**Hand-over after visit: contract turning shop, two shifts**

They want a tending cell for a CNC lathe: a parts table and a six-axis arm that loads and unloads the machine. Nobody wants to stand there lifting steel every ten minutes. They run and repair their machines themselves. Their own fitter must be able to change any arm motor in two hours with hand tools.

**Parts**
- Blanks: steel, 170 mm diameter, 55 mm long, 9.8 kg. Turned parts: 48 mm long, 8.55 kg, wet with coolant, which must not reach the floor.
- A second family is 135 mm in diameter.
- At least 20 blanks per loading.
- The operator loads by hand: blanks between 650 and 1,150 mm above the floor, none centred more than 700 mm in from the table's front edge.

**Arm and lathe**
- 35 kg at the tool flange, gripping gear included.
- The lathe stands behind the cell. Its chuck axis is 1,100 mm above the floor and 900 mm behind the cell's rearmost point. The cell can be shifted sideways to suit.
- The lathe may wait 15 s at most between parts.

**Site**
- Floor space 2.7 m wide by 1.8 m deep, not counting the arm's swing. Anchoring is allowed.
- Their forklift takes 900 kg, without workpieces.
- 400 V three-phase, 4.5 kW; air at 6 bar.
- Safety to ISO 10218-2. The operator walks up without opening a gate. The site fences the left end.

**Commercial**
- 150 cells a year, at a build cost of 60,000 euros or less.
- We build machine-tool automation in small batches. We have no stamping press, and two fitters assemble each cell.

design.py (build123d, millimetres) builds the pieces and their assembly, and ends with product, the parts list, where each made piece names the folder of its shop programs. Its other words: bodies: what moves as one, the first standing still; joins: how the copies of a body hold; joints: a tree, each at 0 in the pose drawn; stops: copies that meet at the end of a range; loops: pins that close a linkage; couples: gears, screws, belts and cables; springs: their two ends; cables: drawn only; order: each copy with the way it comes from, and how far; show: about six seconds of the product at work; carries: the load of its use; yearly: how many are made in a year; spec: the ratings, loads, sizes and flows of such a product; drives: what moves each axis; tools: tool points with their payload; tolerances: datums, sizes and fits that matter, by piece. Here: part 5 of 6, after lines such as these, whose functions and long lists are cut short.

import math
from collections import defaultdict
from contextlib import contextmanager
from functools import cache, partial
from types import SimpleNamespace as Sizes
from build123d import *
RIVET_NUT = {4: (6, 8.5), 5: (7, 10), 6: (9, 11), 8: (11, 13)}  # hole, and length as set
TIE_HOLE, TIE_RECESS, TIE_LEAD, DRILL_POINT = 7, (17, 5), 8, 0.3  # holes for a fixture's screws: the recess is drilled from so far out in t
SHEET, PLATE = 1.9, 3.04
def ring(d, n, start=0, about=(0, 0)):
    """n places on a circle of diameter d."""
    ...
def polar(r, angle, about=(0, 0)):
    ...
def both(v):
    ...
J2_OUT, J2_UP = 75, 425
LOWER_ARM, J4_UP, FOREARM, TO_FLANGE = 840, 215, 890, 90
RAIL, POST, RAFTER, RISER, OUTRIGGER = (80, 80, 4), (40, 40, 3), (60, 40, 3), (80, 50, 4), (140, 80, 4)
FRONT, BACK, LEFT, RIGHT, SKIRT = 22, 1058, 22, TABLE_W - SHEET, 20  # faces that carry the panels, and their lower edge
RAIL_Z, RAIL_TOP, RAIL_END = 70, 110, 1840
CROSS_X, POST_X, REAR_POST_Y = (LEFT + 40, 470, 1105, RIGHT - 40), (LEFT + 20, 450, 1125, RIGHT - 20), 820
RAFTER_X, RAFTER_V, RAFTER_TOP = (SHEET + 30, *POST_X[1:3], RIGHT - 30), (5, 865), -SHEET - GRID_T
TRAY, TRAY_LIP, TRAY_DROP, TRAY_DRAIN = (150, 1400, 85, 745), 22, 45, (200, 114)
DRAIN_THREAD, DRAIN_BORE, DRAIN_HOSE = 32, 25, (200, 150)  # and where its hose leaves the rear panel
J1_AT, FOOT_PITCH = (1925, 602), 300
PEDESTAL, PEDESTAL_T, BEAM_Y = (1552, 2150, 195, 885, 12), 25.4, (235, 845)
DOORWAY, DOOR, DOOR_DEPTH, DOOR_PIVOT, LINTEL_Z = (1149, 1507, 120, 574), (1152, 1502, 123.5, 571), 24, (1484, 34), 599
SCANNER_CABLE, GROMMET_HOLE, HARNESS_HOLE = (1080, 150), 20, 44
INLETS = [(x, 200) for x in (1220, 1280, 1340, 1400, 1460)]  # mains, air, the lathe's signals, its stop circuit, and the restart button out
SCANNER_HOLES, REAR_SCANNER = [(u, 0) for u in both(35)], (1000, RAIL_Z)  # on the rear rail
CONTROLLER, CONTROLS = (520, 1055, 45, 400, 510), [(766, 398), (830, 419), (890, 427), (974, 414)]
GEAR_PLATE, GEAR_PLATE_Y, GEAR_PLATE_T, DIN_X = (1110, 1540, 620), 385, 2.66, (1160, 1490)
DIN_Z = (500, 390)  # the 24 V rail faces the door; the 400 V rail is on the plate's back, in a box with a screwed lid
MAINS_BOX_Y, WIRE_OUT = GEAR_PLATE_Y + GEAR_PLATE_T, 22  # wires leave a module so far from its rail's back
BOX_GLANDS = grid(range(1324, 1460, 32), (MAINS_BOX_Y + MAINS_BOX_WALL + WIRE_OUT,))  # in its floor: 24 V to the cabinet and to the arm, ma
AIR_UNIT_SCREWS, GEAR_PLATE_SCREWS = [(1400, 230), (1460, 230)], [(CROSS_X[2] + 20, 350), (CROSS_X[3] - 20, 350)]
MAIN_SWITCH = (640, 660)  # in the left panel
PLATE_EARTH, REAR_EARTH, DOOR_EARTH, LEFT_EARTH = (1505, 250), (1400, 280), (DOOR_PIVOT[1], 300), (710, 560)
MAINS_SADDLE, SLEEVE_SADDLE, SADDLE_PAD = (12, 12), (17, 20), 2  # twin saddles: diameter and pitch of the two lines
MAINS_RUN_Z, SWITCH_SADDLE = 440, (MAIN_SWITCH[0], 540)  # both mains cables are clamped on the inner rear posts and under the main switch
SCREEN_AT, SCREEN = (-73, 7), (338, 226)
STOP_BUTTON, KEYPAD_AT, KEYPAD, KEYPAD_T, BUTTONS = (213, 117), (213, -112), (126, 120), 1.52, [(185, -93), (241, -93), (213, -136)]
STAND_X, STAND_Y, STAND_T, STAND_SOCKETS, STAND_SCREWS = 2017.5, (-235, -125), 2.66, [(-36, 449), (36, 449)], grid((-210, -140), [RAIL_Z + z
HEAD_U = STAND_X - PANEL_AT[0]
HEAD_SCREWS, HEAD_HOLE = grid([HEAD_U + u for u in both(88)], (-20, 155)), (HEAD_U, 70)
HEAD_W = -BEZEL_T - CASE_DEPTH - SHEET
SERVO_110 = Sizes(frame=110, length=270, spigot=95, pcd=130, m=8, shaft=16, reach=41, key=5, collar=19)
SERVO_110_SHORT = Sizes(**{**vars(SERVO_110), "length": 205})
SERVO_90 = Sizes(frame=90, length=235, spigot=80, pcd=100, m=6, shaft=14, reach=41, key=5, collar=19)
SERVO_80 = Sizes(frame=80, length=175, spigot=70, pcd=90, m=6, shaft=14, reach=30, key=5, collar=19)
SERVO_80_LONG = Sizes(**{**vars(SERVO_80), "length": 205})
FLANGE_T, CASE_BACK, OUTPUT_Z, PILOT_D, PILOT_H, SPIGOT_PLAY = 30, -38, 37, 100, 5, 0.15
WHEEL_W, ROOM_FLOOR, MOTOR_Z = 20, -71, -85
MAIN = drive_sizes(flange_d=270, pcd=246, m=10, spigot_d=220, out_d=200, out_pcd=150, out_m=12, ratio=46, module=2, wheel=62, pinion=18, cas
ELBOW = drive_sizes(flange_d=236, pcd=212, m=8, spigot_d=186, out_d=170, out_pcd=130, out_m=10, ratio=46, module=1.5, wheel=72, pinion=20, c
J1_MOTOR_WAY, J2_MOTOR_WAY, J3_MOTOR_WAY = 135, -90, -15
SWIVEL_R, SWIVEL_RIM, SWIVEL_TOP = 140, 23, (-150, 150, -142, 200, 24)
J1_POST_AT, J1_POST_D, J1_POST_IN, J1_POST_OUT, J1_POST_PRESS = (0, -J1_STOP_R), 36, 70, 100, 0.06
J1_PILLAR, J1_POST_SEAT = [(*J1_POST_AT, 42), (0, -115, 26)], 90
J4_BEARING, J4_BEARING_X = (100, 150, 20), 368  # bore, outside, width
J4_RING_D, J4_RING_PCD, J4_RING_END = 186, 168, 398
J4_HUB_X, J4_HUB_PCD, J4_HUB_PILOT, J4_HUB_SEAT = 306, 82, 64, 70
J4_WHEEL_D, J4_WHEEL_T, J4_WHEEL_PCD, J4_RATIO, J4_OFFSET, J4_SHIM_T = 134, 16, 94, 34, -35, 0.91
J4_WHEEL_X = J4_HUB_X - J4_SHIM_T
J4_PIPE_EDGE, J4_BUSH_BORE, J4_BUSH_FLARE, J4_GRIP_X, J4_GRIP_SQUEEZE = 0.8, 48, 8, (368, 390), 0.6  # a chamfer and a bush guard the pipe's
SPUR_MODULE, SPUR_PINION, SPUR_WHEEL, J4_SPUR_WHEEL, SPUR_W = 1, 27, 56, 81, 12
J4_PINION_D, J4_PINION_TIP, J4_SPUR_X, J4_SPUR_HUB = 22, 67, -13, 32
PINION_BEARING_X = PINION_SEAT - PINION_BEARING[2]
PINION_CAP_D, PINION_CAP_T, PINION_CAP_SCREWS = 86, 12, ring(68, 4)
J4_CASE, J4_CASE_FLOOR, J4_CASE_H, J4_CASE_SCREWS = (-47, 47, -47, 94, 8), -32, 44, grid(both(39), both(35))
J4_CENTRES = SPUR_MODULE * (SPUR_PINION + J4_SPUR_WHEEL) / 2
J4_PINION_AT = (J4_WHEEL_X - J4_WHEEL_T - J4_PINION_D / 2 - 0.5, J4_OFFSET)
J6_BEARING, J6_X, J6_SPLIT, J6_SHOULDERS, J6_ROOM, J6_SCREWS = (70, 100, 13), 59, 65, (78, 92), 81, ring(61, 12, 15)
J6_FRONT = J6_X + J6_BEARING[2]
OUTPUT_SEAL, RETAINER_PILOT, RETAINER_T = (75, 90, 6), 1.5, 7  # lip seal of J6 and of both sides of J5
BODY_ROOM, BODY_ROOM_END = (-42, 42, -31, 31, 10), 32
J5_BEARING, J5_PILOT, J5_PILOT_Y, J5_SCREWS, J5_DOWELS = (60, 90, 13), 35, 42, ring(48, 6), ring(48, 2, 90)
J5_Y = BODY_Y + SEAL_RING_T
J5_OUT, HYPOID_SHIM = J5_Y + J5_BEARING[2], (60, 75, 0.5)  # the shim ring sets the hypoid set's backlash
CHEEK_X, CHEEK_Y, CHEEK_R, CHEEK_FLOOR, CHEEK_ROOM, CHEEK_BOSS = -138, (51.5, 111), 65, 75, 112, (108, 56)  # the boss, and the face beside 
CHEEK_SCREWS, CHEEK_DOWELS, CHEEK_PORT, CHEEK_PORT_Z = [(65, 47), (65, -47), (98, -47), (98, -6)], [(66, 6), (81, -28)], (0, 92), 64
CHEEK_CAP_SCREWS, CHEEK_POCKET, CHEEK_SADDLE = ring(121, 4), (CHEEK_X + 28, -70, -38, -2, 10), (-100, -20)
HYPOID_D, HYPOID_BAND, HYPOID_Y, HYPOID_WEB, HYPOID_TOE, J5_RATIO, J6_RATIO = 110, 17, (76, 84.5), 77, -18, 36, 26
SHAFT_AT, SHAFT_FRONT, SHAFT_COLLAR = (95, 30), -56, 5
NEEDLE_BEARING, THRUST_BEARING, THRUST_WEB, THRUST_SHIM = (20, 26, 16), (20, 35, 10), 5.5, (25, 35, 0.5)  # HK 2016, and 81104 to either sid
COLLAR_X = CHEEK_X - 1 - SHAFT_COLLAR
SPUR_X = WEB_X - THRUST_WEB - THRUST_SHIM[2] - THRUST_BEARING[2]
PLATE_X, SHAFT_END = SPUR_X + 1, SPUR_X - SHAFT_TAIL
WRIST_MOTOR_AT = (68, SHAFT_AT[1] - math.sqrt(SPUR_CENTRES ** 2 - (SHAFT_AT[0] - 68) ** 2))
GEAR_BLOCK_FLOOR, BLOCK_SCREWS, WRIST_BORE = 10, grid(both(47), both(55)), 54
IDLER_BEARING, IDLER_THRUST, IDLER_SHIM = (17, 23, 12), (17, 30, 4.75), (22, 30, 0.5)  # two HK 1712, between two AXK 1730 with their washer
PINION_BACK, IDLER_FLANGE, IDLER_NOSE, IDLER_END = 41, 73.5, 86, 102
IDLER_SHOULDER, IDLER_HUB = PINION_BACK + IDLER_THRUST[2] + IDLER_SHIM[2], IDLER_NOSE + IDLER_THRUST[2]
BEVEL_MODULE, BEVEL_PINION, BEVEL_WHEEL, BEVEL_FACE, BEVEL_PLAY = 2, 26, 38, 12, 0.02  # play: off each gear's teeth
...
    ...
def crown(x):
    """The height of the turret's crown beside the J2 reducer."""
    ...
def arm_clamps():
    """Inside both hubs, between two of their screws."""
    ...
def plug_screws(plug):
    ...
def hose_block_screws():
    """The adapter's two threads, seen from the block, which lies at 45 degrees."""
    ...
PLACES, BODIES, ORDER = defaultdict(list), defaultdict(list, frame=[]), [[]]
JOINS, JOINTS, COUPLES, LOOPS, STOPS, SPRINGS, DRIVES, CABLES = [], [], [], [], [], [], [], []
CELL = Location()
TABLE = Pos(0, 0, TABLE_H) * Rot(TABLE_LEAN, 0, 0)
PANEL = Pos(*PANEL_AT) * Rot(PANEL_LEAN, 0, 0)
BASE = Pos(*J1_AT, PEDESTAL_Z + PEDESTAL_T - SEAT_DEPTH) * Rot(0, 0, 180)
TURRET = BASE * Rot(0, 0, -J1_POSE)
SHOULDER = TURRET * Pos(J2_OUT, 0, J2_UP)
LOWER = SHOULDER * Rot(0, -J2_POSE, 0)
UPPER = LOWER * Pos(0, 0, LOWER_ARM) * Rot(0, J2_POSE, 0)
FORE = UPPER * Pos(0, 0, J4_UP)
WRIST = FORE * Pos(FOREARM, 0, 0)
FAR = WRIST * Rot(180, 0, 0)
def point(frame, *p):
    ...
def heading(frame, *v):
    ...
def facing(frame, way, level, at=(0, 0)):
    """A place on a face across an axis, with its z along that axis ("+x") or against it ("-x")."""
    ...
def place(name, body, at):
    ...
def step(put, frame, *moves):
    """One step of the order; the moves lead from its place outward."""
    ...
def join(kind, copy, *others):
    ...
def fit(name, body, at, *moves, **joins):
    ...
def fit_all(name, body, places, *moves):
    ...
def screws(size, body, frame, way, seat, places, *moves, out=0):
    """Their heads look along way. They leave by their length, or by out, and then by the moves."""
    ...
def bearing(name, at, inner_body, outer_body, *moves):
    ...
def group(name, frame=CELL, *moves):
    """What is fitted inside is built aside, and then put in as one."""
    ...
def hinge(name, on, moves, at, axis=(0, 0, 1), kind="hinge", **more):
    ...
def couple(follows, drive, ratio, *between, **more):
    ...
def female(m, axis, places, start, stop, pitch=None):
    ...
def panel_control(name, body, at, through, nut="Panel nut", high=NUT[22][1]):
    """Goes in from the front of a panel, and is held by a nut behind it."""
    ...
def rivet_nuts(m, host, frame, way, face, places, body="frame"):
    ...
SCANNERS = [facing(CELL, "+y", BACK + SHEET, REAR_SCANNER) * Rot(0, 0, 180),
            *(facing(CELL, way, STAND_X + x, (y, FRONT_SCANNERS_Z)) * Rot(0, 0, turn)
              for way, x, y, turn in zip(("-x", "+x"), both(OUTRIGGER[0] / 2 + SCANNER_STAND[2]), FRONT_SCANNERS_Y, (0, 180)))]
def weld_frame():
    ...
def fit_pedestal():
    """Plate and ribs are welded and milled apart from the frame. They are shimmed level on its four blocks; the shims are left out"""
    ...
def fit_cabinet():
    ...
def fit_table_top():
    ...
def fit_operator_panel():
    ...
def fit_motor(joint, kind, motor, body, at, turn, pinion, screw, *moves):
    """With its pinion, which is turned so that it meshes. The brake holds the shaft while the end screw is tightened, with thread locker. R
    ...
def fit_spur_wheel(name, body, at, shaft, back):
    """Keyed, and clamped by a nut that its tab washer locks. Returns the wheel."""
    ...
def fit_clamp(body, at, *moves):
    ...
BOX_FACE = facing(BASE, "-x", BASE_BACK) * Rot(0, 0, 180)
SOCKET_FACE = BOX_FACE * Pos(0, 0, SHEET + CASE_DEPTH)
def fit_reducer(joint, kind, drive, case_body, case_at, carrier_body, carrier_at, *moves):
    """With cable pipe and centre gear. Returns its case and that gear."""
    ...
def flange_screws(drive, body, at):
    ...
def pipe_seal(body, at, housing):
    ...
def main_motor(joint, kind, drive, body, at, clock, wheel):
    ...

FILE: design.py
def fit_arm_drive(joint, kind, gear_case_name, drive, body, frame, way, clock, carrier_frame, *moves):
    """J2 in the turret, or J3 in the elbow: the carrier is bolted to the lower arm."""
    at = facing(frame, "-y", SEAT_Y) * Rot(0, 0, way)
    case, wheel = fit_reducer(joint, kind, drive, body, at, "lower arm", facing(carrier_frame, "-y", SEAT_Y), (0, 0, 120))
    flange_screws(drive, body, at)
    for dowel in fit_all("Dowel 6x20", body, [at * Pos(*p, CASE_BACK - 10) for p in drive.case_dowels], (0, 0, -15)):
        join("press", dowel, case)
    with group(f"{joint} gear case", frame, *moves):
        pipe_seal(body, at, fit(gear_case_name, body, at))
    screws("M6x60", body, at, "-z", MOTOR_Z, drive.case_screws, (80 if drive is MAIN else 0, 0, -300))
    main_motor(joint, kind, drive, body, at, clock, wheel)
    return at

def fit_j1_drive(at):
    plate = fit("Swivel plate", "turret", TURRET * Pos(0, 0, BASE_H + OUTPUT_Z))
    pipe_seal("turret", at, plate)
    _, wheel = fit_reducer("J1", "Main", MAIN, "turret", at, "frame", facing(BASE, "-z", BASE_H + OUTPUT_Z), (0, 0, 120))
    flange_screws(MAIN, "turret", at)
    main_motor("J1", "Main", MAIN, "turret", at, 180, wheel)


def fit_connectors():
    with group("connector box", BOX_FACE, (0, 0, 40)):
        fit("Grommet", "frame", facing(BOX_FACE, "+y", BASE_PLATE[3] - SHEET, BATTERY_INLET), (0, 0, 10), snap=fit("Connector box", "frame", BOX_FACE))
        fit_all("Standoff", "frame", [BOX_FACE * Pos(*at, SHEET) for at in BOX_END_SCREWS], (0, 0, 80))
        screws("Button screw M5x8", "frame", BOX_FACE, "-z", 0, BOX_END_SCREWS)
    fit_all("Box standoff", "frame", [BOX_FACE * Pos(*at, SHEET) for at in BASE_PLATE_SCREWS], (0, 0, 90))
    with group("connector plate", SOCKET_FACE, (0, 0, 40)):
        fit("Connector plate", "frame", SOCKET_FACE)
        panel_control("Air bulkhead", "frame", SOCKET_FACE * Pos(*AIR_INLET, PLATE), PLATE, "Bulkhead nut", NUT[16][1])
        for name, plug in (("Power plug", POWER_PLUG), ("Signal plug", SIGNAL_PLUG)):
            fit(name, "frame", SOCKET_FACE * Pos(0, 0, PLATE), (0, 0, 30))
            screws("M4x10", "frame", SOCKET_FACE, "+z", PLATE + 4, plug_screws(plug))
    screws("M5x10", "frame", SOCKET_FACE, "+z", PLATE, BASE_PLATE_SCREWS + BOX_END_SCREWS)


def fit_base():
    """The turret is screwed to the J1 drive from below before the two are lowered onto the base."""
    at = facing(TURRET * Rot(0, 0, J1_MOTOR_WAY), "-z", BASE_H + OUTPUT_Z)
    fit("Stop post", "frame", BASE * Pos(*J1_POST_AT, J1_POST_SEAT), (0, 0, 80), press=fit("Base", "frame", BASE))
    fit("Battery box", "frame", BASE, (0, 0, 20))
    screws("M4x10", "frame", BASE, "+z", BASE_BOX_H + 3, BATTERY_SCREWS)
    with group("J1 drive", BASE, (0, 0, 120)):
        fit_j1_drive(at)
        fit_turret()
    screws("M12x40", "frame", BASE, "-z", BASE_H - BASE_TOP_T, MAIN.out_holes)
    fit_clamp("frame", facing(BASE, "-z", BASE_H - BASE_TOP_T, BASE_CLAMP) * Rot(0, 0, 90), (0, 0, 120))
    fit_connectors()
    hinge("J1", "frame", "turret", at, (0, 0, -1), range=list(J1_RANGE))


def fit_turret():
    with group("turret", TURRET, (0, 0, 250)):
        housing = fit("Turret", "turret", TURRET)
        for dowel in fit_all("Dowel 10x24", "turret", [facing(TURRET, "-z", TURRET_FLOOR + TURRET_DOWEL_IN, p) for p in TURRET_DOWELS], (0, 0, 20)):
            join("press", dowel, housing)
        drive = fit_arm_drive("J2", "Main", "Shoulder gear case", MAIN, "turret", SHOULDER, J2_MOTOR_WAY, 0, LOWER, (0, 52, 0), (-60, 0, -60), (0, 0, -300))
        fit_clamp("turret", facing(drive, "-z", MOTOR_Z, SHOULDER_CLAMP) * Rot(0, 0, 90), (0, 0, 340))
        screws("M16x25", "turret", SHOULDER, "-y", SEAT_Y, [polar(STOP_R, a) for a in STOP_AT])
        fit("Crown plug", "turret", TURRET * Pos(*TURRET_PLUG, crown(TURRET_PLUG[0]) - 4), (0, 0, 20))
    screws("M16x45", "turret", TURRET, "-z", TURRET_FLOOR - SWIVEL_RIM, TURRET_SCREWS)
    fit("Turret lid", "turret", TURRET, (0, 40, 0))
    screws("M6x16", "turret", TURRET, "+y", TURRET_FRONT + 8, LID_SCREWS)


def close_hub(drive, frame, clamp):
    inside, cap = ARM_SEAT - ARM_HUB_T, facing(frame, "-y", ARM_FAR - 3)
    screws(f"M{drive.out_m}x40", "lower arm", frame, "-y", inside, drive.out_holes)
    inward = math.copysign(1, clamp[1] - LOWER_ARM / 2)
    fit_clamp("lower arm", facing(LOWER, "-y", inside, clamp), (0, 0, CLAMP_STUD + 0.5), (0, 5 * inward, 4), (0, 35 * inward, 0), (0, 0, 100))
    fit("Arm cap", "lower arm", cap, (0, 0, 20))
    screws("M5x12", "lower arm", cap, "+z", 3, ring(ARM_CAP_PCD, 4, 45))


def fit_lower_arm():
    with group("lower arm", LOWER, (0, -60, 0)):
        fit("Lower arm", "lower arm", LOWER)
        fit("Stop buffer", "lower arm", facing(LOWER, "+y", ARM_SEAT, BUFFER_AT), (0, 0, 25))
    close_hub(MAIN, LOWER, arm_clamps()[0])
    hinge("J2", "turret", "lower arm", facing(SHOULDER, "+y", SEAT_Y), range=list(J2_RANGE))


def fit_elbow():
    hub = LOWER * Pos(0, 0, LOWER_ARM)
    with group("elbow", UPPER, (0, 60, 0)):
        housing = fit("Elbow", "elbow", UPPER)
        for way, level, places in (("-x", J4_BACK + TIE_RECESS[1] + TIE_PLUG_IN, J4_BACK_TIES), ("+z", J4_TOP - TIE_PLUG_IN, J4_TOP_TIES), ("-z", J4_UNDER + J4_FLOOR_T - TIE_PLUG[1], J4_TOP_TIES)):
            fit_all("Tie plug", "elbow", [facing(UPPER, way, level, at) for at in places], (0, 0, 25))  # with thread sealant
        fit_arm_drive("J3", "Elbow", "Elbow gear case", ELBOW, "elbow", UPPER, J3_MOTOR_WAY, 0, hub, (0, 250, 0))
        fit("J4 pipe seal", "elbow", facing(FORE, "+x", J4_BACK), (0, 0, -20), press=housing)
        screws("Button screw M8x12", "elbow", UPPER, "+y", J4_GREASE_Y, [J4_GREASE])
    close_hub(ELBOW, hub, arm_clamps()[1])
    hinge("J3", "lower arm", "elbow", facing(UPPER, "-y", SEAT_Y), range=list(J3_RANGE))


def fit_cheek(frame):
    fit("J5 seal ring", "wrist", frame, (0, 25, 0))
    at, shaft = facing(frame, "+y", J5_Y), frame * Pos(0, *SHAFT_AT)
    with group(f"cheek {len(PLACES['J5 seal ring'])}", frame, (0, 60, 0)):
        cheek = fit("Wrist cheek", "forearm", frame)
        join("press", cheek, bearing("J5 bearing", at, "wrist", "forearm", (0, 0, -25))[1])
        fit("Output seal", "forearm", facing(frame, "+y", CHEEK_Y[0]), (0, 0, -10), press=cheek)
        for x in (SHAFT_FRONT, CHEEK_X + 1 + NEEDLE_BEARING[2]):
            fit("Needle bearing", "forearm", facing(shaft, "-x", x), (0, 0, x - CHEEK_X + 5), press=cheek)
        for dowel in fit_all("Dowel 6x20", "forearm", [facing(frame, "-x", CHEEK_X + 10, p) for p in CHEEK_DOWELS], (0, 0, 15)):
            join("press", dowel, cheek)
        fit("Grease nipple", "forearm", facing(frame, "-z", -CHEEK_PORT_Z, CHEEK_PORT), (0, 0, 10))
        screws("Button screw M6x8", "forearm", frame, "+z", CHEEK_PORT_Z, [CHEEK_PORT])
        fit("Sleeve saddle", "forearm", facing(frame, "+y", CHEEK_Y[1], CHEEK_SADDLE) * Rot(0, 0, 90), (0, 0, 20))
        screws("Button screw M5x12", "forearm", frame, "+y", CHEEK_Y[1] + SADDLE_PAD + 1, sleeve_saddle_screws())
    fit("Hypoid shim", "wrist", facing(frame, "+y", J5_OUT), (0, 0, 50))


TOWARD_MOTOR = math.degrees(math.atan2(WRIST_MOTOR_AT[1] - SHAFT_AT[1], WRIST_MOTOR_AT[0] - SHAFT_AT[0]))


def fit_pinion_shafts():
    """With the bearing plate. Returns each shaft and its spur wheel."""
    shafts, trains = {}, []
    for joint, frame in (("J5", WRIST), ("J6", FAR)):
        body, at = f"{joint} shaft", frame * Pos(0, *SHAFT_AT) * Rot(TOWARD_MOTOR, 0, 0)
        shafts[body] = at, fit(f"{joint} hypoid shaft", body, at, (-140, 0, 0))
        fit("Thrust bearing", body, facing(at, "-x", COLLAR_X), (0, 0, 50))
        fit("Cheek cap", "forearm", frame, (0, 10, 0))
        screws("Button screw M4x8", "forearm", frame, "+y", CHEEK_Y[1] + SHEET, CHEEK_CAP_SCREWS)
        hinge(body, "forearm", body, at * Pos(SHAFT_FRONT - NEEDLE_BEARING[2] / 2, 0, 0), (1, 0, 0))
    fit("Bearing plate", "forearm", WRIST, (-60, 0, 0))
    screws("M8x40", "forearm", WRIST, "-x", PLATE_X + 9, opposite(CHEEK_SCREWS))
    for body, (at, shaft) in shafts.items():
        fit("Thrust shim", "forearm", facing(at, "+x", SPUR_X + THRUST_BEARING[2]), (0, 0, -35))  # chosen in thickness: it sets the thrust bearings' preload
        fit("Thrust bearing", body, facing(at, "+x", SPUR_X), (0, 0, -35))
        trains.append((shaft, fit_spur_wheel("Wrist wheel", body, at, shaft, SPUR_X - SPUR_W)))
    return trains


def fit_wrist():
    housing = fit("Wrist body", "wrist", WRIST)
    for dowel in fit_all("Dowel 6x28", "wrist", [facing(WRIST, "+y", BODY_ROOM[1], at) for at in J5_DOWELS], (0, 0, 15)):
        join("press", dowel, housing)
    bevel_pinion = fit("Bevel pinion", "idler", FAR, (0, BODY_ROOM[1] - IDLER_END - 1, 0), (-100, 0, 0))
    with group("J6 output", WRIST, (140, 0, 0)):
        bevel_wheel = fit("Bevel wheel", "hand", WRIST)
        fit("Wrist liner", "hand", WRIST, (-30, 0, 0), press=bevel_wheel)
        bearing("J6 bearing", facing(WRIST, "+x", J6_X), "hand", "wrist", (0, 0, 20))
        with group("J6 retainer", WRIST, (20, 0, 0)):
            fit("Output seal", "wrist", facing(WRIST, "-x", J6_FRONT + RETAINER_T), (0, 0, -10), press=fit("J6 retainer", "wrist", WRIST))
        flange = fit("Tool flange", "hand", WRIST, (30, 0, 0))
        screws("M4x30", "hand", WRIST, "+x", TO_FLANGE - 7, J6_SCREWS)
    screws("M5x16", "wrist", WRIST, "+x", J6_FRONT + RETAINER_T, RETAINER_SCREWS)
    with group("wrist cover", WRIST, (-30, 0, 0)):
        fit("Wrist seal", "wrist", facing(WRIST, "+x", WRIST_COVER_X), (0, 0, -15), press=fit("Wrist cover", "wrist", WRIST))
        fit("Grease nipple", "wrist", facing(WRIST, "-x", WRIST_COVER_X, WRIST_PORTS[0]), (0, 0, 10))
        screws("Button screw M6x10", "wrist", WRIST, "-x", WRIST_COVER_X, WRIST_PORTS[1:])
    screws("M4x20", "wrist", WRIST, "-x", WRIST_COVER_X, WRIST_COVER_SCREWS)
    fit_cheek(WRIST)
    crowns = [fit("J5 hypoid wheel", "wrist", WRIST, (0, 70, 0))]
    screws("M5x35", "wrist", WRIST, "+y", HYPOID_WEB, J5_SCREWS)
    fit_cheek(FAR)
    fit("Idler thrust bearing", "idler", facing(FAR, "+y", PINION_BACK), (0, 0, 70))
    fit("Idler shim", "wrist", facing(FAR, "-y", IDLER_SHOULDER), (0, 0, -70))  # sets the bevel gears' backlash
    with group("idler sleeve", FAR, (0, 70, 0)):
        sleeve = fit("Idler sleeve", "wrist", FAR)
        for way, y in (("+y", IDLER_SHOULDER + 0.5), ("-y", IDLER_NOSE - 0.5)):
            fit("Idler bearing", "wrist", facing(FAR, way, y), (0, 0, -25), press=sleeve)
    screws("M5x30", "wrist", FAR, "+y", IDLER_FLANGE, J5_SCREWS)
    fit("Idler thrust bearing", "idler", facing(FAR, "+y", IDLER_NOSE), (0, 0, 30))
    crowns += [fit("J6 hypoid wheel", "idler", FAR, (0, 40, 0))]
    fit("Idler washer", "idler", facing(FAR, "+y", IDLER_END), (0, 0, 25))
    screws("Button screw M6x12", "idler", FAR, "+y", IDLER_END + 2, [(0, 0)])  # sets the thrust bearings' preload
    trains, back = fit_pinion_shafts(), FORE_LEDGE - FOREARM
    with group("gear block", WRIST, (-50, 0, 0)):
        case = fit("Gear block", "forearm", WRIST)
        for dowel in fit_all("Dowel 8x50", "forearm", [facing(WRIST, "+x", back - 10, at) for at in FORE_DOWELS], (0, 0, -45)):
            join("press", dowel, case)
    screws("M6x35", "forearm", WRIST, "-x", back + 7, BLOCK_SCREWS)
    for joint, kind, motor, frame, (_, wheel) in zip(("J5", "J6"), ("J5", "Wrist"), (SERVO_80_LONG, SERVO_80), (WRIST, FAR), trains):
        pinion = fit_motor(joint, kind, motor, "forearm", facing(frame, "+x", back, WRIST_MOTOR_AT), TOWARD_MOTOR + 180 + 180 / SPUR_PINION, "Wrist pinion", "M6x20", (0, 0, -50))
        couple(f"{joint} rotor", f"{joint} shaft", -SPUR_WHEEL / SPUR_PINION, pinion, wheel)
    hinge("J5", "forearm", "wrist", WRIST, (0, -1, 0), range=list(J5_RANGE))
    hinge("J6", "wrist", "hand", WRIST * Pos(J6_X, 0, 0), (1, 0, 0), range=list(J6_RANGE))
    hinge("idler", "wrist", "idler", FAR * Pos(0, IDLER_SHOULDER + IDLER_BEARING[2] / 2, 0), (0, 1, 0))
    couple("J5 shaft", "J5", J5_RATIO, trains[0][0], crowns[0], unit=True)
    couple("idler", "J6", -BEVEL_WHEEL / BEVEL_PINION, bevel_pinion, bevel_wheel)
    couple("J6 shaft", "idler", J6_RATIO, trains[1][0], crowns[1], unit=True)
    fit("Dowel 6x20", "hand", facing(WRIST, "+x", TO_FLANGE - TOOL_T, polar(TOOL_PCD / 2, 90)), (0, 0, 15), press=flange)


def fit_j4_drive(crown_wheel):
    under = UPPER * Pos(*J4_PINION_AT, J4_UNDER)
    body, at = "J4 shaft", under * Rot(0, -90, 0)
    with group("J4 pinion", under, (0, 0, -80)):
        shaft = fit("J4 hypoid pinion", body, at)
        bearing("Pinion bearing", under * Pos(0, 0, PINION_BEARING_X), body, "elbow", (0, 0, -60))
    fit("Pinion cap", "elbow", under, (0, 0, -50))
    screws("M6x16", "elbow", under, "-z", 6.5 - PINION_CAP_T, PINION_CAP_SCREWS)
    wheel = fit_spur_wheel("J4 spur wheel", body, at, shaft, J4_SPUR_X - SPUR_W)
    with group("J4 gear case", under, (0, 0, -60)):
        fit("Tail bearing", "elbow", under * Pos(0, 0, -J4_CASE_H), (0, 0, -15), press=fit("J4 gear case", "elbow", under))
    screws("M6x50", "elbow", under, "-z", 6.5 - J4_CASE_H, J4_CASE_SCREWS)
    pinion = fit_motor("J4", "Wrist", SERVO_80, "elbow", under * Pos(0, J4_CENTRES, -J4_CASE_H), 180 / SPUR_PINION - 90, "Wrist pinion", "M6x20", (0, 0, -50))
    hinge(body, "elbow", body, under)
    couple("J4 rotor", body, -J4_SPUR_WHEEL / SPUR_PINION, pinion, wheel)
    couple(body, "J4", J4_RATIO, shaft, crown_wheel, unit=True)


def fit_forearm():
    with group("forearm", FORE, (380, 0, 0)):
        fit("Forearm", "forearm", FORE)
        for at in opposite([RETRACTOR_AT]):
            fit("Retractor", "forearm", facing(FORE, "+x", FORE_NECK, at), (0, 0, 440))
        screws("M4x20", "forearm", FORE, "+x", FORE_NECK + RETRACTOR[1], opposite([RETRACTOR_AT]), out=440)
        fit("J4 seal ring", "forearm", FORE, (-20, 0, 0))
        with group("J4 ring", FORE, (-30, 0, 0)):
            fit("J4 seal", "elbow", facing(FORE, "-x", J4_RING_END), (0, 0, -15), press=fit("J4 ring", "elbow", FORE))
        bearing("J4 bearing", facing(FORE, "+x", J4_BEARING_X), "forearm", "elbow", (0, 0, -30))
        hub = fit("J4 hub", "forearm", FORE, (-40, 0, 0))
        screws("M8x60", "forearm", FORE, "-x", (J4_HUB_X + J4_BEARING_X) / 2 + 6, ring(J4_HUB_PCD, 8, 22.5), out=110)
        fit("Line grip", "forearm", FORE, (-100, 0, 0), press=hub)
        fit("J4 shim", "forearm", FORE, (-20, 0, 0))
        crown_wheel = fit("J4 hypoid wheel", "forearm", FORE, (-20, 0, 0))
        screws("M6x20", "forearm", FORE, "-x", J4_WHEEL_X - J4_WHEEL_T + 7, ring(J4_WHEEL_PCD, 8))
        fit("J4 pipe", "forearm", FORE, (-60, 0, 0), press=hub)
    for y, z in ring(J4_RING_PCD, 6):
        screws("M8x30", "elbow", FORE, "+x", J4_RING_END - 9, [(y, z)], (0, y, z), out=42)
    hinge("J4", "elbow", "forearm", FORE * Pos(J4_BEARING_X, 0, 0), (1, 0, 0), range=list(J4_RANGE))
    fit_j4_drive(crown_wheel)
    with group("wrist", WRIST, (420, 0, 0)):
        fit_wrist()
    screws("M8x80", "forearm", WRIST, "+x", CHEEK_X, FORE_SCREWS, out=320)


def fit_covers():
    fit("Elbow cover", "elbow", UPPER, (0, 100, 0))
    screws("M5x12", "elbow", UPPER, "+y", TUB_FRONT + COVER_T, TUB_SCREWS)
    fit("Motor hood", "elbow", UPPER, (0, 0, -240))
    screws("M5x12", "elbow", UPPER, "-z", J4_UNDER - COVER_T, HOOD_SCREWS, out=240)
    screws("M5x60", "elbow", UPPER, "+y", HOOD_BOSS_SEAT, [HOOD_BOSS], out=70)
    deck = FORE * Pos(0, 0, BRACKET_Z)
    with group("valve bracket", FORE, (-40, 0, 0), (0, 0, 250)):
        bracket = fit("Valve bracket", "elbow", deck)
        fit("Grommet", "elbow", deck * Pos(*VALVE_CABLE), (0, 0, 10), snap=bracket)
        fit("Harness grommet", "elbow", deck * Pos(*DECK_HOLE), (0, 0, 10), snap=bracket)
        for nut in fit_all("Clinch nut", "elbow", [facing(deck, "-z", 0, at) for at in VALVE_SCREWS], (0, 0, 5)):
            join("press", nut, bracket)
        rivet_nuts(5, bracket, FORE, "+y", RED_Y[1] - SHEET, RED_SCREWS, "elbow")
        rivet_nuts(5, bracket, FORE, "-y", RED_Y[0] + SHEET, RED_FAR_SCREWS, "elbow")
    screws("M6x12", "elbow", UPPER, "-x", J4_BACK - BRACKET_T, BRACKET_SCREWS, (0, 0, 200))
    fit_clamp("elbow", facing(UPPER, "-x", J4_BACK - BRACKET_T, ELBOW_CLAMP), (0, 0, 16), (0, -200, 0))
    fit("J4 bush", "forearm", FORE, (-22, 0, 0), (0, 0, 200), press="J4 pipe-1")
    fit_all("Solenoid valve", "elbow", [deck * Pos(*at, BRACKET_T) for at in VALVES], (0, 0, 200))
    screws("M4x10", "elbow", deck, "+z", BRACKET_T + 5, VALVE_SCREWS, out=200)
    for at in SOCKETS:
        panel_control("Tool socket", "elbow", facing(FORE, "-x", RED_X[0], at), BRACKET_T, "Socket nut", NUT[SOCKET_THREAD][1])
    board = facing(FORE, "+y", BOARD_Y - BOARD_T, LAMP_AT) * Rot(0, 0, 180)
    with group("red cover", FORE, (0, 0, 220)):
        fit("Lamp lens", "elbow", FORE, (0, -30, 0), glue=fit("Red cover", "elbow", FORE))
        fit("Lamp board", "elbow", board, (0, 0, -20))
        fit_all("Tapping screw", "elbow", [facing(board, "-z", 0, at) for at in BOARD_HOLES], (0, 0, 12))
    screws("Button screw M5x12", "elbow", FORE, "+y", RED_Y[1], RED_SCREWS)
    screws("Button screw M5x12", "elbow", FORE, "-y", RED_Y[0], RED_FAR_SCREWS)


# ---------------------------------------------------------------- The hand
GRIPPERS = {"A": WRIST * Pos(CROSSING, 0, PAD_OUT) * Rot(0, 0, -90), "B": WRIST * Pos(CROSSING + PAD_OUT, 0, 0) * Rot(0, 90, 0)}
SENSOR_WAY = {"A": -25, "B": 85}  # toward its hose block
HOSE_BLOCKS = [frame * Pos(HOSE_BLOCK_AT[0], ADAPTER_Y, HOSE_BLOCK_AT[1]) * Rot(0, -45, 0) for frame in (WRIST, FAR)]


def fit_gripper(tag, at):
    piston, star, thirds = f"piston {tag}", f"star {tag}", [at * Rot(0, 0, 120 * k) for k in range(3)]
    jaws = [f"jaw {tag}{k}" for k in (1, 2, 3)]
    with group(f"gripper {tag}", at, (0, 0, 30)):
        case, wedge, *_ = step([place("Gripper body", "hand", at), place("Gripper piston", piston, at), place("Jaw sensor", "hand", at * Rot(0, 0, SENSOR_WAY[tag])),
                                *(place("Gripper jaw", jaw, third) for jaw, third in zip(jaws, thirds))], at)
        fit("Dowel 6x20", "hand", facing(at, "-z", GRIPPER_DOWEL_IN, GRIPPER_DOWEL), (0, 0, 15), press=case)
    screws("M8x60", "hand", at, "+z", GRIPPER_H - GRIPPER_SINK, GRIPPER_SCREWS, out=95)
    hinge(f"grip {tag}", "hand", piston, at * Pos(0, 0, PISTON_Z[1]), (0, 0, -1), "slide", range=[0, PISTON_STROKE])
    STOPS.extend({"joint": f"grip {tag}", "at": end, "between": [wedge, case]} for end in (0, PISTON_STROKE))
    DRIVES.append({"joint": f"grip {tag}", "by": [case, wedge], "rated": 3800, "peak": 3800, "speed": 60})  # 90 mm piston at 6 bar
    for jaw, third in zip(jaws, thirds):
        with group(f"finger {jaw}", third, (0, 0, 30)):
            fit("Finger pin", jaw, third * Pos(FINGER_PIN_R, 0, JAW_TOP + FINGER_H), (0, 0, 30), press=fit("Finger", jaw, third))
        screws("M6x25", jaw, third, "+z", JAW_TOP + FINGER_H - 9, JAW_SCREWS, out=40)
        pin = third * Pos(JAW_PIN[0], 0, JAW_PIN[1])
        hinge(jaw, "hand", jaw, pin, (-1, 0, 0), "slide", range=[0, JAW_STROKE])
        LOOPS.append({"between": [piston, jaw], "type": "slot", "at": point(pin, 0, 0, 0), "axis": heading(pin, 0, 1, 0), "along": heading(pin, -JAW_STROKE, 0, PISTON_STROKE)})
    posts = [at * Pos(*p) for p in STAR_POSTS]
    springs = fit_all("Pusher spring", "hand", [post * Pos(0, 0, GRIPPER_H) for post in posts], (0, 0, 40))
    SPRINGS.extend({"copy": spring, "from": ["hand", point(post, 0, 0, GRIPPER_H)], "to": [star, point(post, 0, 0, CUP_FLOOR[0])]} for spring, post in zip(springs, posts))
    with group(star, at, (0, 0, 130)):
        plate = fit("Pusher star", star, at)
        cups = fit_all("Pusher cup", star, posts, (0, 0, -20))
        join("glue", plate, *cups)
    bolts = fit_all("Pusher bolt", "hand", [post * Pos(0, 0, GRIPPER_H) for post in posts], (0, 0, 85))
    hinge(f"push {tag}", "hand", star, posts[0] * Pos(0, 0, CUP_FLOOR[0]), (0, 0, -1), "slide", range=[0, STAR_STROKE])
    STOPS.extend({"joint": f"push {tag}", "at": end, "between": [cups[0], stop]} for end, stop in ((0, bolts[0]), (STAR_STROKE, case)))


def fit_hand():
    fit("Extension", "hand", WRIST, (30, 0, 0))
    screws("M6x60", "hand", WRIST, "+x", EXTENSION_X[0], ring(TOOL_PCD, 6), out=190)
    fit("Gripper adapter", "hand", WRIST, (30, 0, 0))
    screws("M8x30", "hand", WRIST, "+x", ADAPTER_SEAT, EXTENSION_SCREWS, out=230)
    for at in HOSE_BLOCKS:
        middle, half = HOSE_BLOCK_T / 2, HOSE_BLOCK / 2
        with group(f"hose block {len(PLACES['Hose block']) + 1}", at, (0, 30, 0)):
            fit("Hose block", "hand", at)
            fit("Check valve", "hand", at, (20, 0, 0))
            screws("M4x30", "hand", at, "+x", half + 24, [(middle, z) for z in both(28)], out=40)
            fit_all("Hose fitting", "hand", [facing(at, "-x", -half, (middle, z)) for z in HOSE_PORTS], (0, 0, 12))
        screws("M6x40", "hand", at, "+y", HOSE_BLOCK_T - 9, hose_block_screws(), out=55)
    for tag, at in GRIPPERS.items():
        fit_gripper(tag, at)


with group("table"):
    weld_frame()
fit_pedestal()
fit_cabinet()
fit_table_top()
with group("arm", CELL, (0, 0, 300)):
    fit_base()
    fit_lower_arm()
    fit_elbow()
    fit_forearm()
    fit_covers()
for side in both(FOOT_PITCH / 2):
    screws("M16x45", "frame", BASE, "+z", FOOT_T, [at for at in FOOT_HOLES if at[1] == side], (0, math.copysign(100, side), 0), (0, 0, 85), (-700, 0, 0), out=50)
fit_hand()
fit_operator_panel()


# ---------------------------------------------------------------- Cables
def via(body, frame, *corners_):
    return [(body, (frame * Pos(*p)).position) for p in corners_]


def lane(route, across, offset):
    """The route of a cable that lies beside the middle of a harness; across is the harness's first u."""
    ways = [(b - a).normalized() for (_, a), (_, b) in zip(route, route[1:])]
    side, out = Vector(across) * offset[0] + ways[0].cross(Vector(across)) * offset[1], []
    for (body, p), before, after in zip(route, ways[:1] + ways, ways + ways[-1:]):
        mitre = (before + after).normalized()
        corner = side - before * (side.dot(mitre) / before.dot(mitre))
        out.append((body, p + corner))
        side = corner - after * corner.dot(after)
    return out

def cable(d, route, finish="black rubber", radius=0):
    """Rounds the route's corners to three and a half diameters, or to radius where there is room."""
    legs = [b - a for (_, a), (_, b) in zip(route, route[1:])]
    ways = [leg.normalized() for leg in legs]
    turns = [0, *(math.tan(math.radians(a.get_angle(b)) / 2) for a, b in zip(ways, ways[1:])), 0]
    through = [(*route[0], ways[0])]
    for k, (body, p) in list(enumerate(route))[1:-1]:
        room = min((legs[n].length - 2) / max(turns[n] + turns[n + 1], 0.01) for n in (k - 1, k))
        back = turns[k] * min(radius or 3.5 * d, room)
        through += [(body, p - ways[k - 1] * back, ways[k - 1]), (body, p + ways[k] * back, ways[k])] if back > 1 else [(body, p, ways[k])]
    through.append((*route[-1], ways[-1]))
    CABLES.append({"d": d, "finish": finish, "through": [[body, [round(c, 1) for c in p], [round(c, 3) for c in way]] for body, p, way in through]})


def plug(motor, which):
    """The top of a motor's plug, in the motor's frame."""
    half, back = motor.frame / 2, -0.82 * motor.length
    return {"brake": (0, half + 9, -0.28 * motor.length + 15), "power": (0, half + 11, back + 17), "encoder": (0, half + 6, back - 12)}[which]


def into(body, at, motor, which, side, reach=45):
    """The last leg of a motor's cable: along the motor's plug side, into the flank of the plug."""
    _, y, z = plug(motor, which)
    flank = {"power": 11, "encoder": 8}[which]
    return via(body, at, (side * reach, y - 4, z), (side * flank, y - 4, z))


def wire_arm():
    """Five clamps hold the harness: in the base, on the J2 gear case, inside both hubs of the lower arm, and under the red cover. An insert in the J4 hub grips the wrist's lines.
    Between these they are free, so that each joint twists 400 to 600 mm of them, and a bush guards each edge that they bend round."""
    low, middle, deck, top = BASE_H - BASE_TOP_T - CLAMP_OUT, ARM_SEAT - ARM_HUB_T - CLAMP_OUT, DECK_HOLE[0], J2_UP + 51
    harness = (via("frame", BASE, (-120, 0, low), (0, 0, low)) + via("turret", TURRET, (0, 0, J2_UP), (0, 0, top), (5, 100, top - 6), (J2_OUT, 100, J2_UP), (J2_OUT, -20, J2_UP))
               + via("lower arm", LOWER, (0, middle, 0), (0, middle, 130), (-100, middle + 10, 330), (-110, middle + 10, 560), (0, middle, LOWER_ARM - 120), (0, middle, LOWER_ARM))
               + via("elbow", UPPER, (0, -50, 0), (0, 0, 0), (deck, 0, 80), (deck, 0, ELBOW_CLAMP[1] + 6), (deck, 0, J4_UP)))
    across, past_turret, past_j3, past_deck = heading(BASE, 0, 1, 0), 4, 14, 17
    inserts = ([(POWER_PLUG.at[0] + u, POWER_PLUG.at[1]) for u in (-45, -27, -9, 27, 45, 9)], [(SIGNAL_PLUG.at[0] + u, SIGNAL_PLUG.at[1]) for u in (-36, -12, 24, 36, 12, -24, 0)], [AIR_INLET])
    seats = {lane_: at for lanes, places in zip((OUTER_LANES, [*INNER_LANES, (0, 0)], OUTER_LANES[6:]), inserts) for lane_, at in zip(lanes, places)}

    def run(offset, count):
        """From its contacts in the connector box, through the base's window, and so far along the harness."""
        (u, v), back = seats[offset], PLATE + PLUG_BACK
        sideways = via("frame", SOCKET_FACE, (-40 - offset[0], low + offset[1], back - 26)) * (u < BOX_WINDOW[0])
        return via("frame", SOCKET_FACE, (u, v, back), (u, v, back - 26)) + sideways + lane(harness, across, offset)[:count]

    def through_j4(at, side):
        y, z = (side * c for c in at)
        return via("elbow", FORE, (80, y, z)) + via("forearm", FORE, (J4_GRIP_X[0], y, z), (FORE_NECK - 24, y, z))

    motors = {joint: (PLACES[f"{kind} motor stator"][k], motor, body) for joint, kind, k, motor, body in (
        ("J1", "J1", 0, SERVO_110_SHORT, "turret"), ("J2", "J2", 0, SERVO_110, "turret"), ("J3", "J3", 0, SERVO_90, "elbow"),
        ("J4", "Wrist", 0, SERVO_80, "elbow"), ("J5", "J5", 0, SERVO_80_LONG, "forearm"), ("J6", "Wrist", 1, SERVO_80, "forearm"))}
    for k, (d, which, lanes) in enumerate(((POWER, "power", OUTER_LANES), (SIGNAL, "encoder", INNER_LANES))):
        end = lambda joint, side, reach=45: into(motors[joint][2], *motors[joint][:2], which, side, reach)
        z1, y2, y3 = ((frame.inverse() * motors[joint][0] * Pos(*plug(motors[joint][1], which))).position for joint, frame in (("J1", TURRET), ("J2", TURRET), ("J3", UPPER)))
        cable(d, run(lanes[0], past_turret) + via("turret", TURRET, (-48, -42, top - 10), (-48, -42, z1.Z)) + end("J1", 1, 50))
        cable(d, run(lanes[1], past_turret) + via("turret", TURRET, (30, y2.Y - 30, top - 10), (y2.X, y2.Y, 435)) + end("J2", -1, 40))
        cable(d, run(lanes[2], past_j3) + via("elbow", UPPER, (0, 40, 0), (0, y3.Y, 45)) + end("J3", -1, 40))
        down = run(lanes[3], past_deck + 1) + via("elbow", UPPER, (15, 10, J4_UP + 45), (25, 112, J4_UP + 45), *((VALVE_CABLE[0] + 4 - 8 * k, VALVE_CABLE[1], z) for z in (J4_UP - 25, J4_UNDER)))
        if which == "power":
            loop = via("elbow", UPPER, (185, 160, 30), (HOOD_INLET[0] - 40, 127, HOOD_INLET[1]), (HOOD_INLET[0] + 12, 82, HOOD_INLET[1]))
            cable(d, down + loop + end("J4", -1)[1:], radius=45)
        else:
            loop = via("elbow", UPPER, (202, 126, 84), (202, -118, 70), (420, -118, 70), (420, HOOD_LOOP[0], 60), (430, *HOOD_LOOP), (315, *HOOD_LOOP))
            cable(d, down + loop + end("J4", 1)[1:], radius=60)
        for joint, offset, side in zip(("J5", "J6"), lanes[4:], (1, -1)):
            rise = run(offset, past_deck)
            corner = (FORE.inverse() * Pos(rise[-1][1])).position.X, *(side * c for c in J4_LANES[k])
            cable(d, rise + via("elbow", FORE, corner) + through_j4(J4_LANES[k], side) + end(joint, -1, 55))
    for at, motor, body in motors.values():
        (_, y, back), (_, _, front) = plug(motor, "power"), plug(motor, "brake")
        cable(LEAD, via(body, at, (0, y - 6, back + 11), (0, y - 6, front - 9)))
    valves = [FORE * Pos(*at, BRACKET_Z + BRACKET_T) for at in VALVES]
    board = lambda u, v: via("elbow", FORE, (LAMP_AT[0] + u, BOARD_Y - 40, LAMP_AT[1] + v), (LAMP_AT[0] + u, BOARD_Y - BOARD_T, LAMP_AT[1] + v))
    cable(SIGNAL, run((0, 0), past_deck) + via("elbow", FORE, (0, 0, 62)) + board(*HARNESS_PLUG))
    cable(AIR, run(OUTER_LANES[6], past_deck) + via("elbow", FORE, (-5, 0, 34)) + via("elbow", valves[0], (0, 0, 104), (0, 0, 42)), "blue plastic")
    cable(AIR, via("elbow", valves[0], (-16, 12, 12), (-36, 40, 12)) + via("elbow", valves[1], (-36, -40, 12), (-16, -12, 12)), "blue plastic")
    sleeve_y = CHEEK_Y[1] + SADDLE_PAD + SLEEVE / 2
    for k, (valve, frame, at, tag) in enumerate(zip(valves[::-1], (WRIST, FAR), HOSE_BLOCKS, "BA")):
        side, gripper = 1 - 2 * k, GRIPPERS[tag]
        cable(LEAD, via("elbow", valve, (-13, 0, 72), (-13, -10 * side, 124 - 16 * k)) + board(*VALVE_PLUGS[k]))
        # A fold beside the wrist motor holds 240 mm, which the lines draw out through their sleeves as J5 and J6 turn; the retractor's cord draws it back
        level = lambda n: CHEEK_SADDLE[1] + SLEEVE_SADDLE[1] * (min(n, 1) - 0.5)
        fold = lambda n: via("forearm", frame, *((x, y, 8 * n - 70) for x, y in ((-400, 10), (-250, 10), (-250, 54), (-370, 54))), (-378, 104 + 3 * n, 8 * n - 50), (-340, 114 + 3 * n, 7 * n - 28), (-210, 127, level(n)), (-135, 127, level(n)))
        cable(2, via("forearm", frame, (FORE_NECK + RETRACTOR[1] - FOREARM, RETRACTOR_AT[0], RETRACTOR_AT[1] - 10), (-368, RETRACTOR_AT[0], RETRACTOR_AT[1] - 10)), "black plastic")
        for n, port in enumerate(HOSE_PORTS):
            y, z = (side * c for c in J4_LANES[2 + n])
            inside = via("elbow", valve, (12, -12 * side, 18 + 14 * n), (12, -32 * side, 18 + 14 * n)) + via("elbow", FORE, (24, y, z)) + through_j4(J4_LANES[2 + n], side) + fold(n)
            outside = via("forearm", frame, (CHEEK_SADDLE[0] - 12, sleeve_y, level(n)), (-20, sleeve_y, level(n))) + via("hand", frame, (130, 140, 22 * n - 64))
            outside += via("hand", at, (-110, HOSE_BLOCK_T / 2, port), (-HOSE_BLOCK / 2 - 16, HOSE_BLOCK_T / 2, port))
            cable(HOSE, inside + outside, "black plastic", 250)
            cable(SLEEVE, outside, radius=250)
            cable(HOSE, via("hand", at, (HOSE_BLOCK / 2 + 30, HOSE_BLOCK_T / 2, port), (HOSE_BLOCK / 2 + 52, HOSE_BLOCK_T / 2, port), *[(HOSE_BLOCK / 2 + 52, HOSE_BLOCK_T + 26, port)] * k) + air_port(gripper, frame, n), "clear")
        sensor = via("hand", at, (-60, HOSE_BLOCK_T + 10, 8), (HOSE_BLOCK / 2 + 40, HOSE_BLOCK_T + 10, 0)) + via("hand", gripper * Rot(0, 0, SENSOR_WAY[tag]), *[(GRIPPER_D / 2 + 60, 0, -25)] * k, (GRIPPER_D / 2 + 6, 0, 0), (GRIPPER_D / 2 + 3, 0, 34))
        lead = board(*SENSOR_PLUGS[k])[::-1] + via("elbow", FORE, (28, *(side * c for c in J4_LANES[4]))) + through_j4(J4_LANES[4], side)
        cable(LEAD, lead + fold(2) + outside[:-1] + sensor, radius=100)
    for k, at in enumerate(SOCKETS):
        cable(SIGNAL, via("elbow", FORE, (RED_X[0] + 22, *at), (RED_X[0] + 50, *at), (30, 70, 80)) + board(*SPARE_PLUGS[k]))
    (x, y), (u, out) = BATTERY_AT, BATTERY_INLET
    down = via("frame", BOX_FACE, (u, BASE_BOX_H + 16, out), (u, 74, out), (SIGNAL_PLUG.at[0] + 20, 66, out))
    cable(LEAD, via("frame", BASE, (x - 17, y, BASE_BOX_H + 16)) + down + via("frame", SOCKET_FACE, (SIGNAL_PLUG.at[0] + 20, 66, PLATE + PLUG_BACK)))


def air_port(gripper, frame, n):
    """A port in the gripper's flank, on the side of its hose block."""
    toward = (gripper.inverse() * frame * Pos(CROSSING, ADAPTER_Y, 0)).position
    at = gripper * Rot(0, 0, math.degrees(math.atan2(toward.Y, toward.X)) + 20 - 14 * n)
    return via("hand", at, (GRIPPER_D / 2 + 26, 0, 16), (GRIPPER_D / 2, 0, 16))


def wire_cell():
    cell = lambda *corners_: via("frame", CELL, *corners_)

    def terminal(name, side, shift=0, reach=45):
        """From the top or the bottom of a module on its rail, and so far away from it."""
        width, high, _ = MODULES[name]
        return via("frame", PLACES[name][0], *((width / 2 + shift, -WIRE_OUT, side * (high / 2 + out)) for out in (0, reach)))

    def to_base(u, v, top, y):
        """Along the floor of the well at y, and up into a plug on the base."""
        out = PLUG_TOP + 81
        return well(y) + cell((SOCKET_FACE.position.X + out, y, RAIL_Z - 5)) + via("frame", SOCKET_FACE, (u, v, out), (u, v, top))

    def box_exit(name, k, low):
        """From a module in the mains box down through a gland in its floor."""
        x, y = BOX_GLANDS[k]
        return cell((x, y, DIN_Z[1] - MODULES[name][1] / 2), (x, y, low))

    def switch(side):
        """Through the saddles on the rear posts and the left panel, to a terminal of the main switch."""
        off, (y, z), out = side * MAINS_SADDLE[1] / 2, MAIN_SWITCH, SADDLE_PAD + MAINS / 2
        along = cell(*((x, REAR_POST_Y - POST[1] / 2 - out, MAINS_RUN_Z - off) for x in (POST_X[2] + 90, 260)))
        return along + cell(*((LEFT + out, y + off, level) for level in (MAINS_RUN_Z - off, SWITCH_SADDLE[1] + 30)), (62, y + off, z - 45), (62, y + off, z - 7))

    behind = lambda x, z=200: cell((x, GEAR_PLATE_Y - 22, z), (x, GEAR_PLATE_Y + 70, z))
    inlet = lambda k: cell((INLETS[k][0], BACK - 120, INLETS[k][1]), (INLETS[k][0], BACK + SHEET - GLAND_THREAD, INLETS[k][1]))
    cabinet = lambda x, z: cell((x, CONTROLLER[3] + 75, z), (x, CONTROLLER[3] - 240, z))
    module = lambda x, z, depth=170: cell((x, CONTROLLER[3] - 240, z), (x, CONTROLLER[3] - depth - 19.5, z))
    well = lambda y: cell((1480, y, 136), (1620, y, 136), (1720, y, RAIL_Z - 5))
    cable(MAINS, inlet(0)[::-1] + cell((INLETS[0][0], 792, 260)) + switch(1))
    cable(MAINS, box_exit("Terminal row", 3, 218) + cell((1420, 700, 240), (1330, 776, 330)) + switch(-1))
    cable(MAINS, box_exit("Terminal row", 2, 212) + cell((1388, 540, 236)) + cabinet(1005, 205) + module(1016, 288, 110))
    cable(SIGNAL, terminal("Terminal row", 1, 0, 64) + terminal("Power supply", 1, 15, 29)[::-1])
    cable(SIGNAL, terminal("Power supply", 1, -22, 20) + terminal("Fuse terminals", 1, 0, 52.5)[::-1], "blue plastic")
    earth = cell(*((PLATE_EARTH[0] - LUG, GEAR_PLATE_Y + GEAR_PLATE_T + out, PLATE_EARTH[1]) for out in (2, 70)))
    cable(SIGNAL, box_exit("Terminal row", 4, 240) + cell((1452, 460, 240)) + earth[::-1], EARTH)  # 10 mm2
    cable(LEAD, earth + behind(1322, 184)[::-1] + cell((1322, 240, 184), (1440, 180, 240)) + via("door", CELL, *((x, DOOR_EARTH[0], DOOR_EARTH[1] - LUG) for x in (1440, DOOR[1] - SHEET - 2))), EARTH)
    cable(LEAD, earth + cell(*((REAR_EARTH[0] - LUG, BACK - out, REAR_EARTH[1]) for out in (120, 2))), EARTH)
    beside = cell((1450, 750, 330), (POST_X[2] + 90, 778, MAINS_RUN_Z), (260, 778, MAINS_RUN_Z))
    cable(LEAD, earth + beside + cell(*((LEFT + out, LEFT_EARTH[0], LEFT_EARTH[1] - LUG) for out in (70, 2))), EARTH)
    cable(SIGNAL, box_exit("Fuse terminals", 0, 220) + behind(1324, 220)[:1] + terminal("PLC", -1, 45)[::-1], "blue plastic")
    for a, b, reach in ((("PLC", 1, 30), ("Ethernet switch", 1), 30), (("PLC", 1, 10), ("Safety relay", 1, -5), 45)):
        cable(LEAD, terminal(*a, reach=reach) + terminal(*b, reach=reach)[::-1], "blue plastic")
    cable(LEAD, cell((AIR_UNIT_SCREWS[0][0] + 14, GEAR_PLATE_Y - 45, 246), (AIR_UNIT_SCREWS[0][0] + 14, GEAR_PLATE_Y - 100, 280), (1350, GEAR_PLATE_Y - 100, 380)) + terminal("PLC", -1, 20)[::-1])
    drain = TABLE * Pos(*TRAY_DRAIN, RAFTER_TOP - RAFTER[1] - TRAY_DROP)
    cable(DRAIN_THREAD, via("frame", drain, (0, 0, -36), (0, 0, -150)) + cell(*((DRAIN_HOSE[0], y, z) for y, z in ((200, DRAIN_HOSE[1] + 30), (900, DRAIN_HOSE[1]), (BACK + 60, DRAIN_HOSE[1])))), "clear")  # coolant, back to the lathe
    cable(AIR, cell((AIR_UNIT_SCREWS[0][0] + 8, GEAR_PLATE_Y - 28, 206), (1300, GEAR_PLATE_Y - 28, 206)) + behind(1300, 206)[1:] + inlet(1), "blue plastic")
    cable(SIGNAL, terminal("PLC", -1, 32)[:1] + behind(1288, 186) + inlet(2))
    cable(SIGNAL, terminal("Safety relay", -1, 7)[:1] + behind(1310, 186) + inlet(3))
    cable(SIGNAL, inlet(4)[::-1] + cell((INLETS[4][0], 720, 200), (1060, 690, 195)) + cabinet(976, 195) + module(952, 288, 110))
    cable(SIGNAL, terminal("Safety relay", -1)[:1] + behind(1208, 215) + cabinet(985, 213) + module(976, 288, 110))
    cable(SIGNAL, terminal("Ethernet switch", -1)[:1] + behind(1222, 215) + cabinet(950, 213) + module(868, 268))
    for d, x, y, v, z, gland, row in ((POWER_TRUNK, 778, 120, POWER_PLUG.at[1], 172, POWER_PLUG.at[0], J1_AT[1]), (SIGNAL_TRUNK, 735, 80, SIGNAL_PLUG.at[1], 172, SIGNAL_PLUG.at[0] + SIGNAL_PLUG.glands[1], J1_AT[1] - 36)):
        way = 926 + (120 - y) * 0.9
        cable(d, module(x, 168)[1:] + cell((x, y, 168), (way, y, z), (way, row, z)) + to_base(gland, v, PLATE + PLUG_TOP, row))
    cable(POWER, box_exit("Fuse terminals", 1, 190) + cell((1380, 540, 150)) + to_base(SIGNAL_PLUG.at[0] + SIGNAL_PLUG.glands[0], SIGNAL_PLUG.at[1], PLATE + PLUG_TOP, J1_AT[1] - 60))
    around_unit = cell((AIR_UNIT_SCREWS[1][0] - 8, GEAR_PLATE_Y - 40, 212), (1490, GEAR_PLATE_Y - 40, 212), (1490, GEAR_PLATE_Y - 110, 212), (1270, GEAR_PLATE_Y - 110, 212))
    cable(AIR, around_unit + behind(1270, 212)[1:] + cell((1270, J1_AT[1] - 74, 190)) + to_base(*AIR_INLET, PLATE + 16, J1_AT[1] - 74), "blue plastic")
    rear = cell((REAR_SCANNER[0] + 45, BACK + 50, RAIL_Z + 50), (SCANNER_CABLE[0], BACK + 50, RAIL_Z + 50))
    cable(SIGNAL, rear + cell(*((SCANNER_CABLE[0], y, SCANNER_CABLE[1]) for y in (BACK + 24, 900)), (SCANNER_CABLE[0], 680, 200)) + cabinet(996, 195) + module(964, 288, 110))
    for at, side, x, drop, y, to in ((SCANNERS[1], 1, STAND_X - 52, 90, 480, (1012, 180)), (SCANNERS[2], -1, PEDESTAL[1] + 15, 225, 486, (1024, 190))):
        down = via("frame", at, (45 * side, 50, 30), (85 * side, 50, 30)) + cell((x, drop, 260), (x, drop, 130), (x, 320, 125), (x, 340, RAIL_Z - 5), (x, y, RAIL_Z - 5))
        cable(SIGNAL, down + well(y)[::-1] + cabinet(*to) + module(to[0] + 6, 288, 110))
    cable(SIGNAL, cell((935, 340, CONTROLLER[4] + 25), (935, 460, CONTROLLER[4] + 25), (935, 460, 215), (935, 160, 215)) + module(923, 288, 110))
    floor = HEAD_W + SHEET
    for k, (d, source, (u, v), deep) in enumerate(((SIGNAL, ("PLC", -1, -40), (SCREEN_AT[0], SCREEN_AT[1] + 60), 48), (LEAD, ("PLC", -1, -20), BUTTONS[0], 42.5), (SIGNAL, ("Ethernet switch", -1, 8), SCREEN_AT, 48),
                                                   (LEAD, ("Safety relay", -1, -8), STOP_BUTTON, 47), (LEAD, ("Safety relay", 1, 6), BUTTONS[2], 42.5))):
        x, y = STAND_X - 20 + 8 * k, 490 + 8 * k
        down = terminal(*source) + cell((1250 + 8 * k, GEAR_PLATE_Y - 150, 400 + 195 * (source[1] > 0)), (1230 + 8 * k, GEAR_PLATE_Y - 150, 198)) + behind(1230 + 8 * k, 198)[1:]
        along = well(y) + cell((x, y, RAIL_Z - 5), (x, 340, RAIL_Z - 5), (x, 320, 125), (x, -190, 125), (x, -190, 660))
        cable(d, down + along + via("frame", PANEL, (HEAD_U - 14 + 7 * k, HEAD_HOLE[1], HEAD_W - 40), (HEAD_U - 14 + 7 * k, HEAD_HOLE[1], floor + 12), (u, v, floor + 8), (u, v, -deep)))
    cable(LEAD, via("frame", PANEL, (*BUTTONS[0], -42.5), (*BUTTONS[0], -62), (*BUTTONS[1], -62), (*BUTTONS[1], -42.5)))
    for k, (x, z) in enumerate(STAND_SOCKETS):
        up = cell((STAND_X + x, STAND_Y[0] + 34, z), (STAND_X + x, -165, z), (STAND_X + x / 4, -165, 660))
        cable(LEAD, up + via("frame", PANEL, (HEAD_U + x / 4, HEAD_HOLE[1] + 10, HEAD_W - 40), (HEAD_U + x / 4, HEAD_HOLE[1] + 10, -48)))


wire_arm()
wire_cell()


# ---------------------------------------------------------------- What each piece is
PIECES = {}
WHITE, GREY, BLACK = "#eceeec paint", "#d3d6d2 paint", "#1c1d1f paint"


def made(material, finish, *names, **more):
    PIECES.update({name: {"folder": name.lower().replace(" ", "_"), "material": material, "finish": finish, **more} for name in names})


def bought(what, material, finish, grams, **more):
    """grams: of each piece of the unit, by its name."""
    PIECES.update({name: {"bought": what, "material": material, "finish": finish, "grams": mass, **more} for name, mass in grams.items()})


made("mild steel S235", GREY, "Front rail", "Rear rail", "Cross rail", "Pedestal beam", "Outrigger", "Riser", "Pedestal plate", "Pedestal block", "Scanner stand", "Foot plate", "Cheek bridge", "Corner post", "Bay post", "Rear post", "Lintel", "Outer rafter", "Inner rafter")
made("steel DC01", GREY, "Cheek side", "Cheek top", "Left panel", "Right panel", "Rear panel", "Controller cover", "Door", "Fascia plate", "Panel post", "Post head", "Cable cover")
made("steel DC01", WHITE, "Top cover")
made("steel DC01", BLACK, "Kick plate", "Panel case", "Connector box", "Connector plate", "Cheek cap")
made("steel DC01", "#e0321e paint", "Red cover")
made("galvanised steel DX51D", "zinc steel", "Drip tray", "Switchgear plate", "Valve bracket")
made("mild steel S235", "zinc steel", "Grid plate")
made("structural steel S355", "blackened steel", "Stop post")
made("stainless steel 420", "stainless steel", "Locating pin", "Finger pin")
made("stainless steel 304", "stainless steel", "Pusher star", "Keypad plate", "J4 shim", "Pusher spring")
made("aluminium 5052-H32", BLACK, "Bezel")
made("ductile iron", WHITE, "Base", "Lower arm")
made("aluminium A356", WHITE, "Turret", "Turret lid", "Elbow", "Forearm")
made("aluminium 6061-T6", WHITE, "Swivel plate")
made("aluminium 6061-T6", "aluminium", "Shoulder gear case", "Elbow gear case", "Gear block", "Bearing plate", "J4 gear case", "Pinion cap")
made("aluminium 6061-T6", BLACK, "Extension", "Gripper adapter", "Hose block", "J4 ring", "Wrist cover", "J6 retainer")
made("aluminium 7075-T6", BLACK, "Wrist body")
made("aluminium 7075-T6", WHITE, "Wrist cheek")
made("aluminium 7075-T6", "aluminium", "J4 hub", "Finger", "Pusher cup")
made("case-hardening steel 16MnCr5", "steel", "Main centre gear", "Elbow centre gear", "Main pinion", "Elbow pinion", "Wrist pinion", "Wrist wheel", "J4 spur wheel")
made("steel C45", "steel", "Idler sleeve", "Tool flange", "Cable pipe", "J4 pipe", "J4 seal ring", "J5 seal ring", "Wrist liner")
made("ABS", "#eceeec plastic", "Elbow cover", "Arm cap")
made("ASA", "black plastic", "Motor hood")
made("PA12", "white plastic", "Lamp lens")
made("FR4", "green plastic", "Lamp board")

for name in PLACES:
    kind, _, size = name.rpartition(" ")
    if kind in ("Screw", "Button screw", "Countersunk screw", "Dowel"):
        PIECES[name] = {"bought": {"Screw": "ISO4762", "Button screw": "ISO7380", "Countersunk screw": "ISO10642", "Dowel": "ISO2338"}[kind] + " " + size}
PIECES.update({name: {"bought": what} for name, what in {
    "Tapping screw": "TAPPING 2.9x9.5", "Stud": "STUD M5x15", "Screen nut": "ISO4032 M5", "Earth nut": "ISO4032 M5", "Saddle nut": "ISO4032 M5", "Foot nut": "ISO4035 M12", "Clinch nut": "CLINCH M4",
    "Tie plug": "ISO4026 M%gx%g" % TIE_PLUG}.items()})
for (m, (_, length)), grams, grip in zip(RIVET_NUT.items(), (0.9, 1.5, 3, 5), ("0.5 to 3", "0.5 to 3", "2.5 to 4.5", "2.5 to 4.5")):
    bought(f"blind rivet nut M{m}, small flush head, steel, for walls of {grip}", "steel", "zinc steel", {f"Rivet nut M{m}": grams}, threads=female(m, "z", [(0, 0)], m + 0.5 - length, -length))
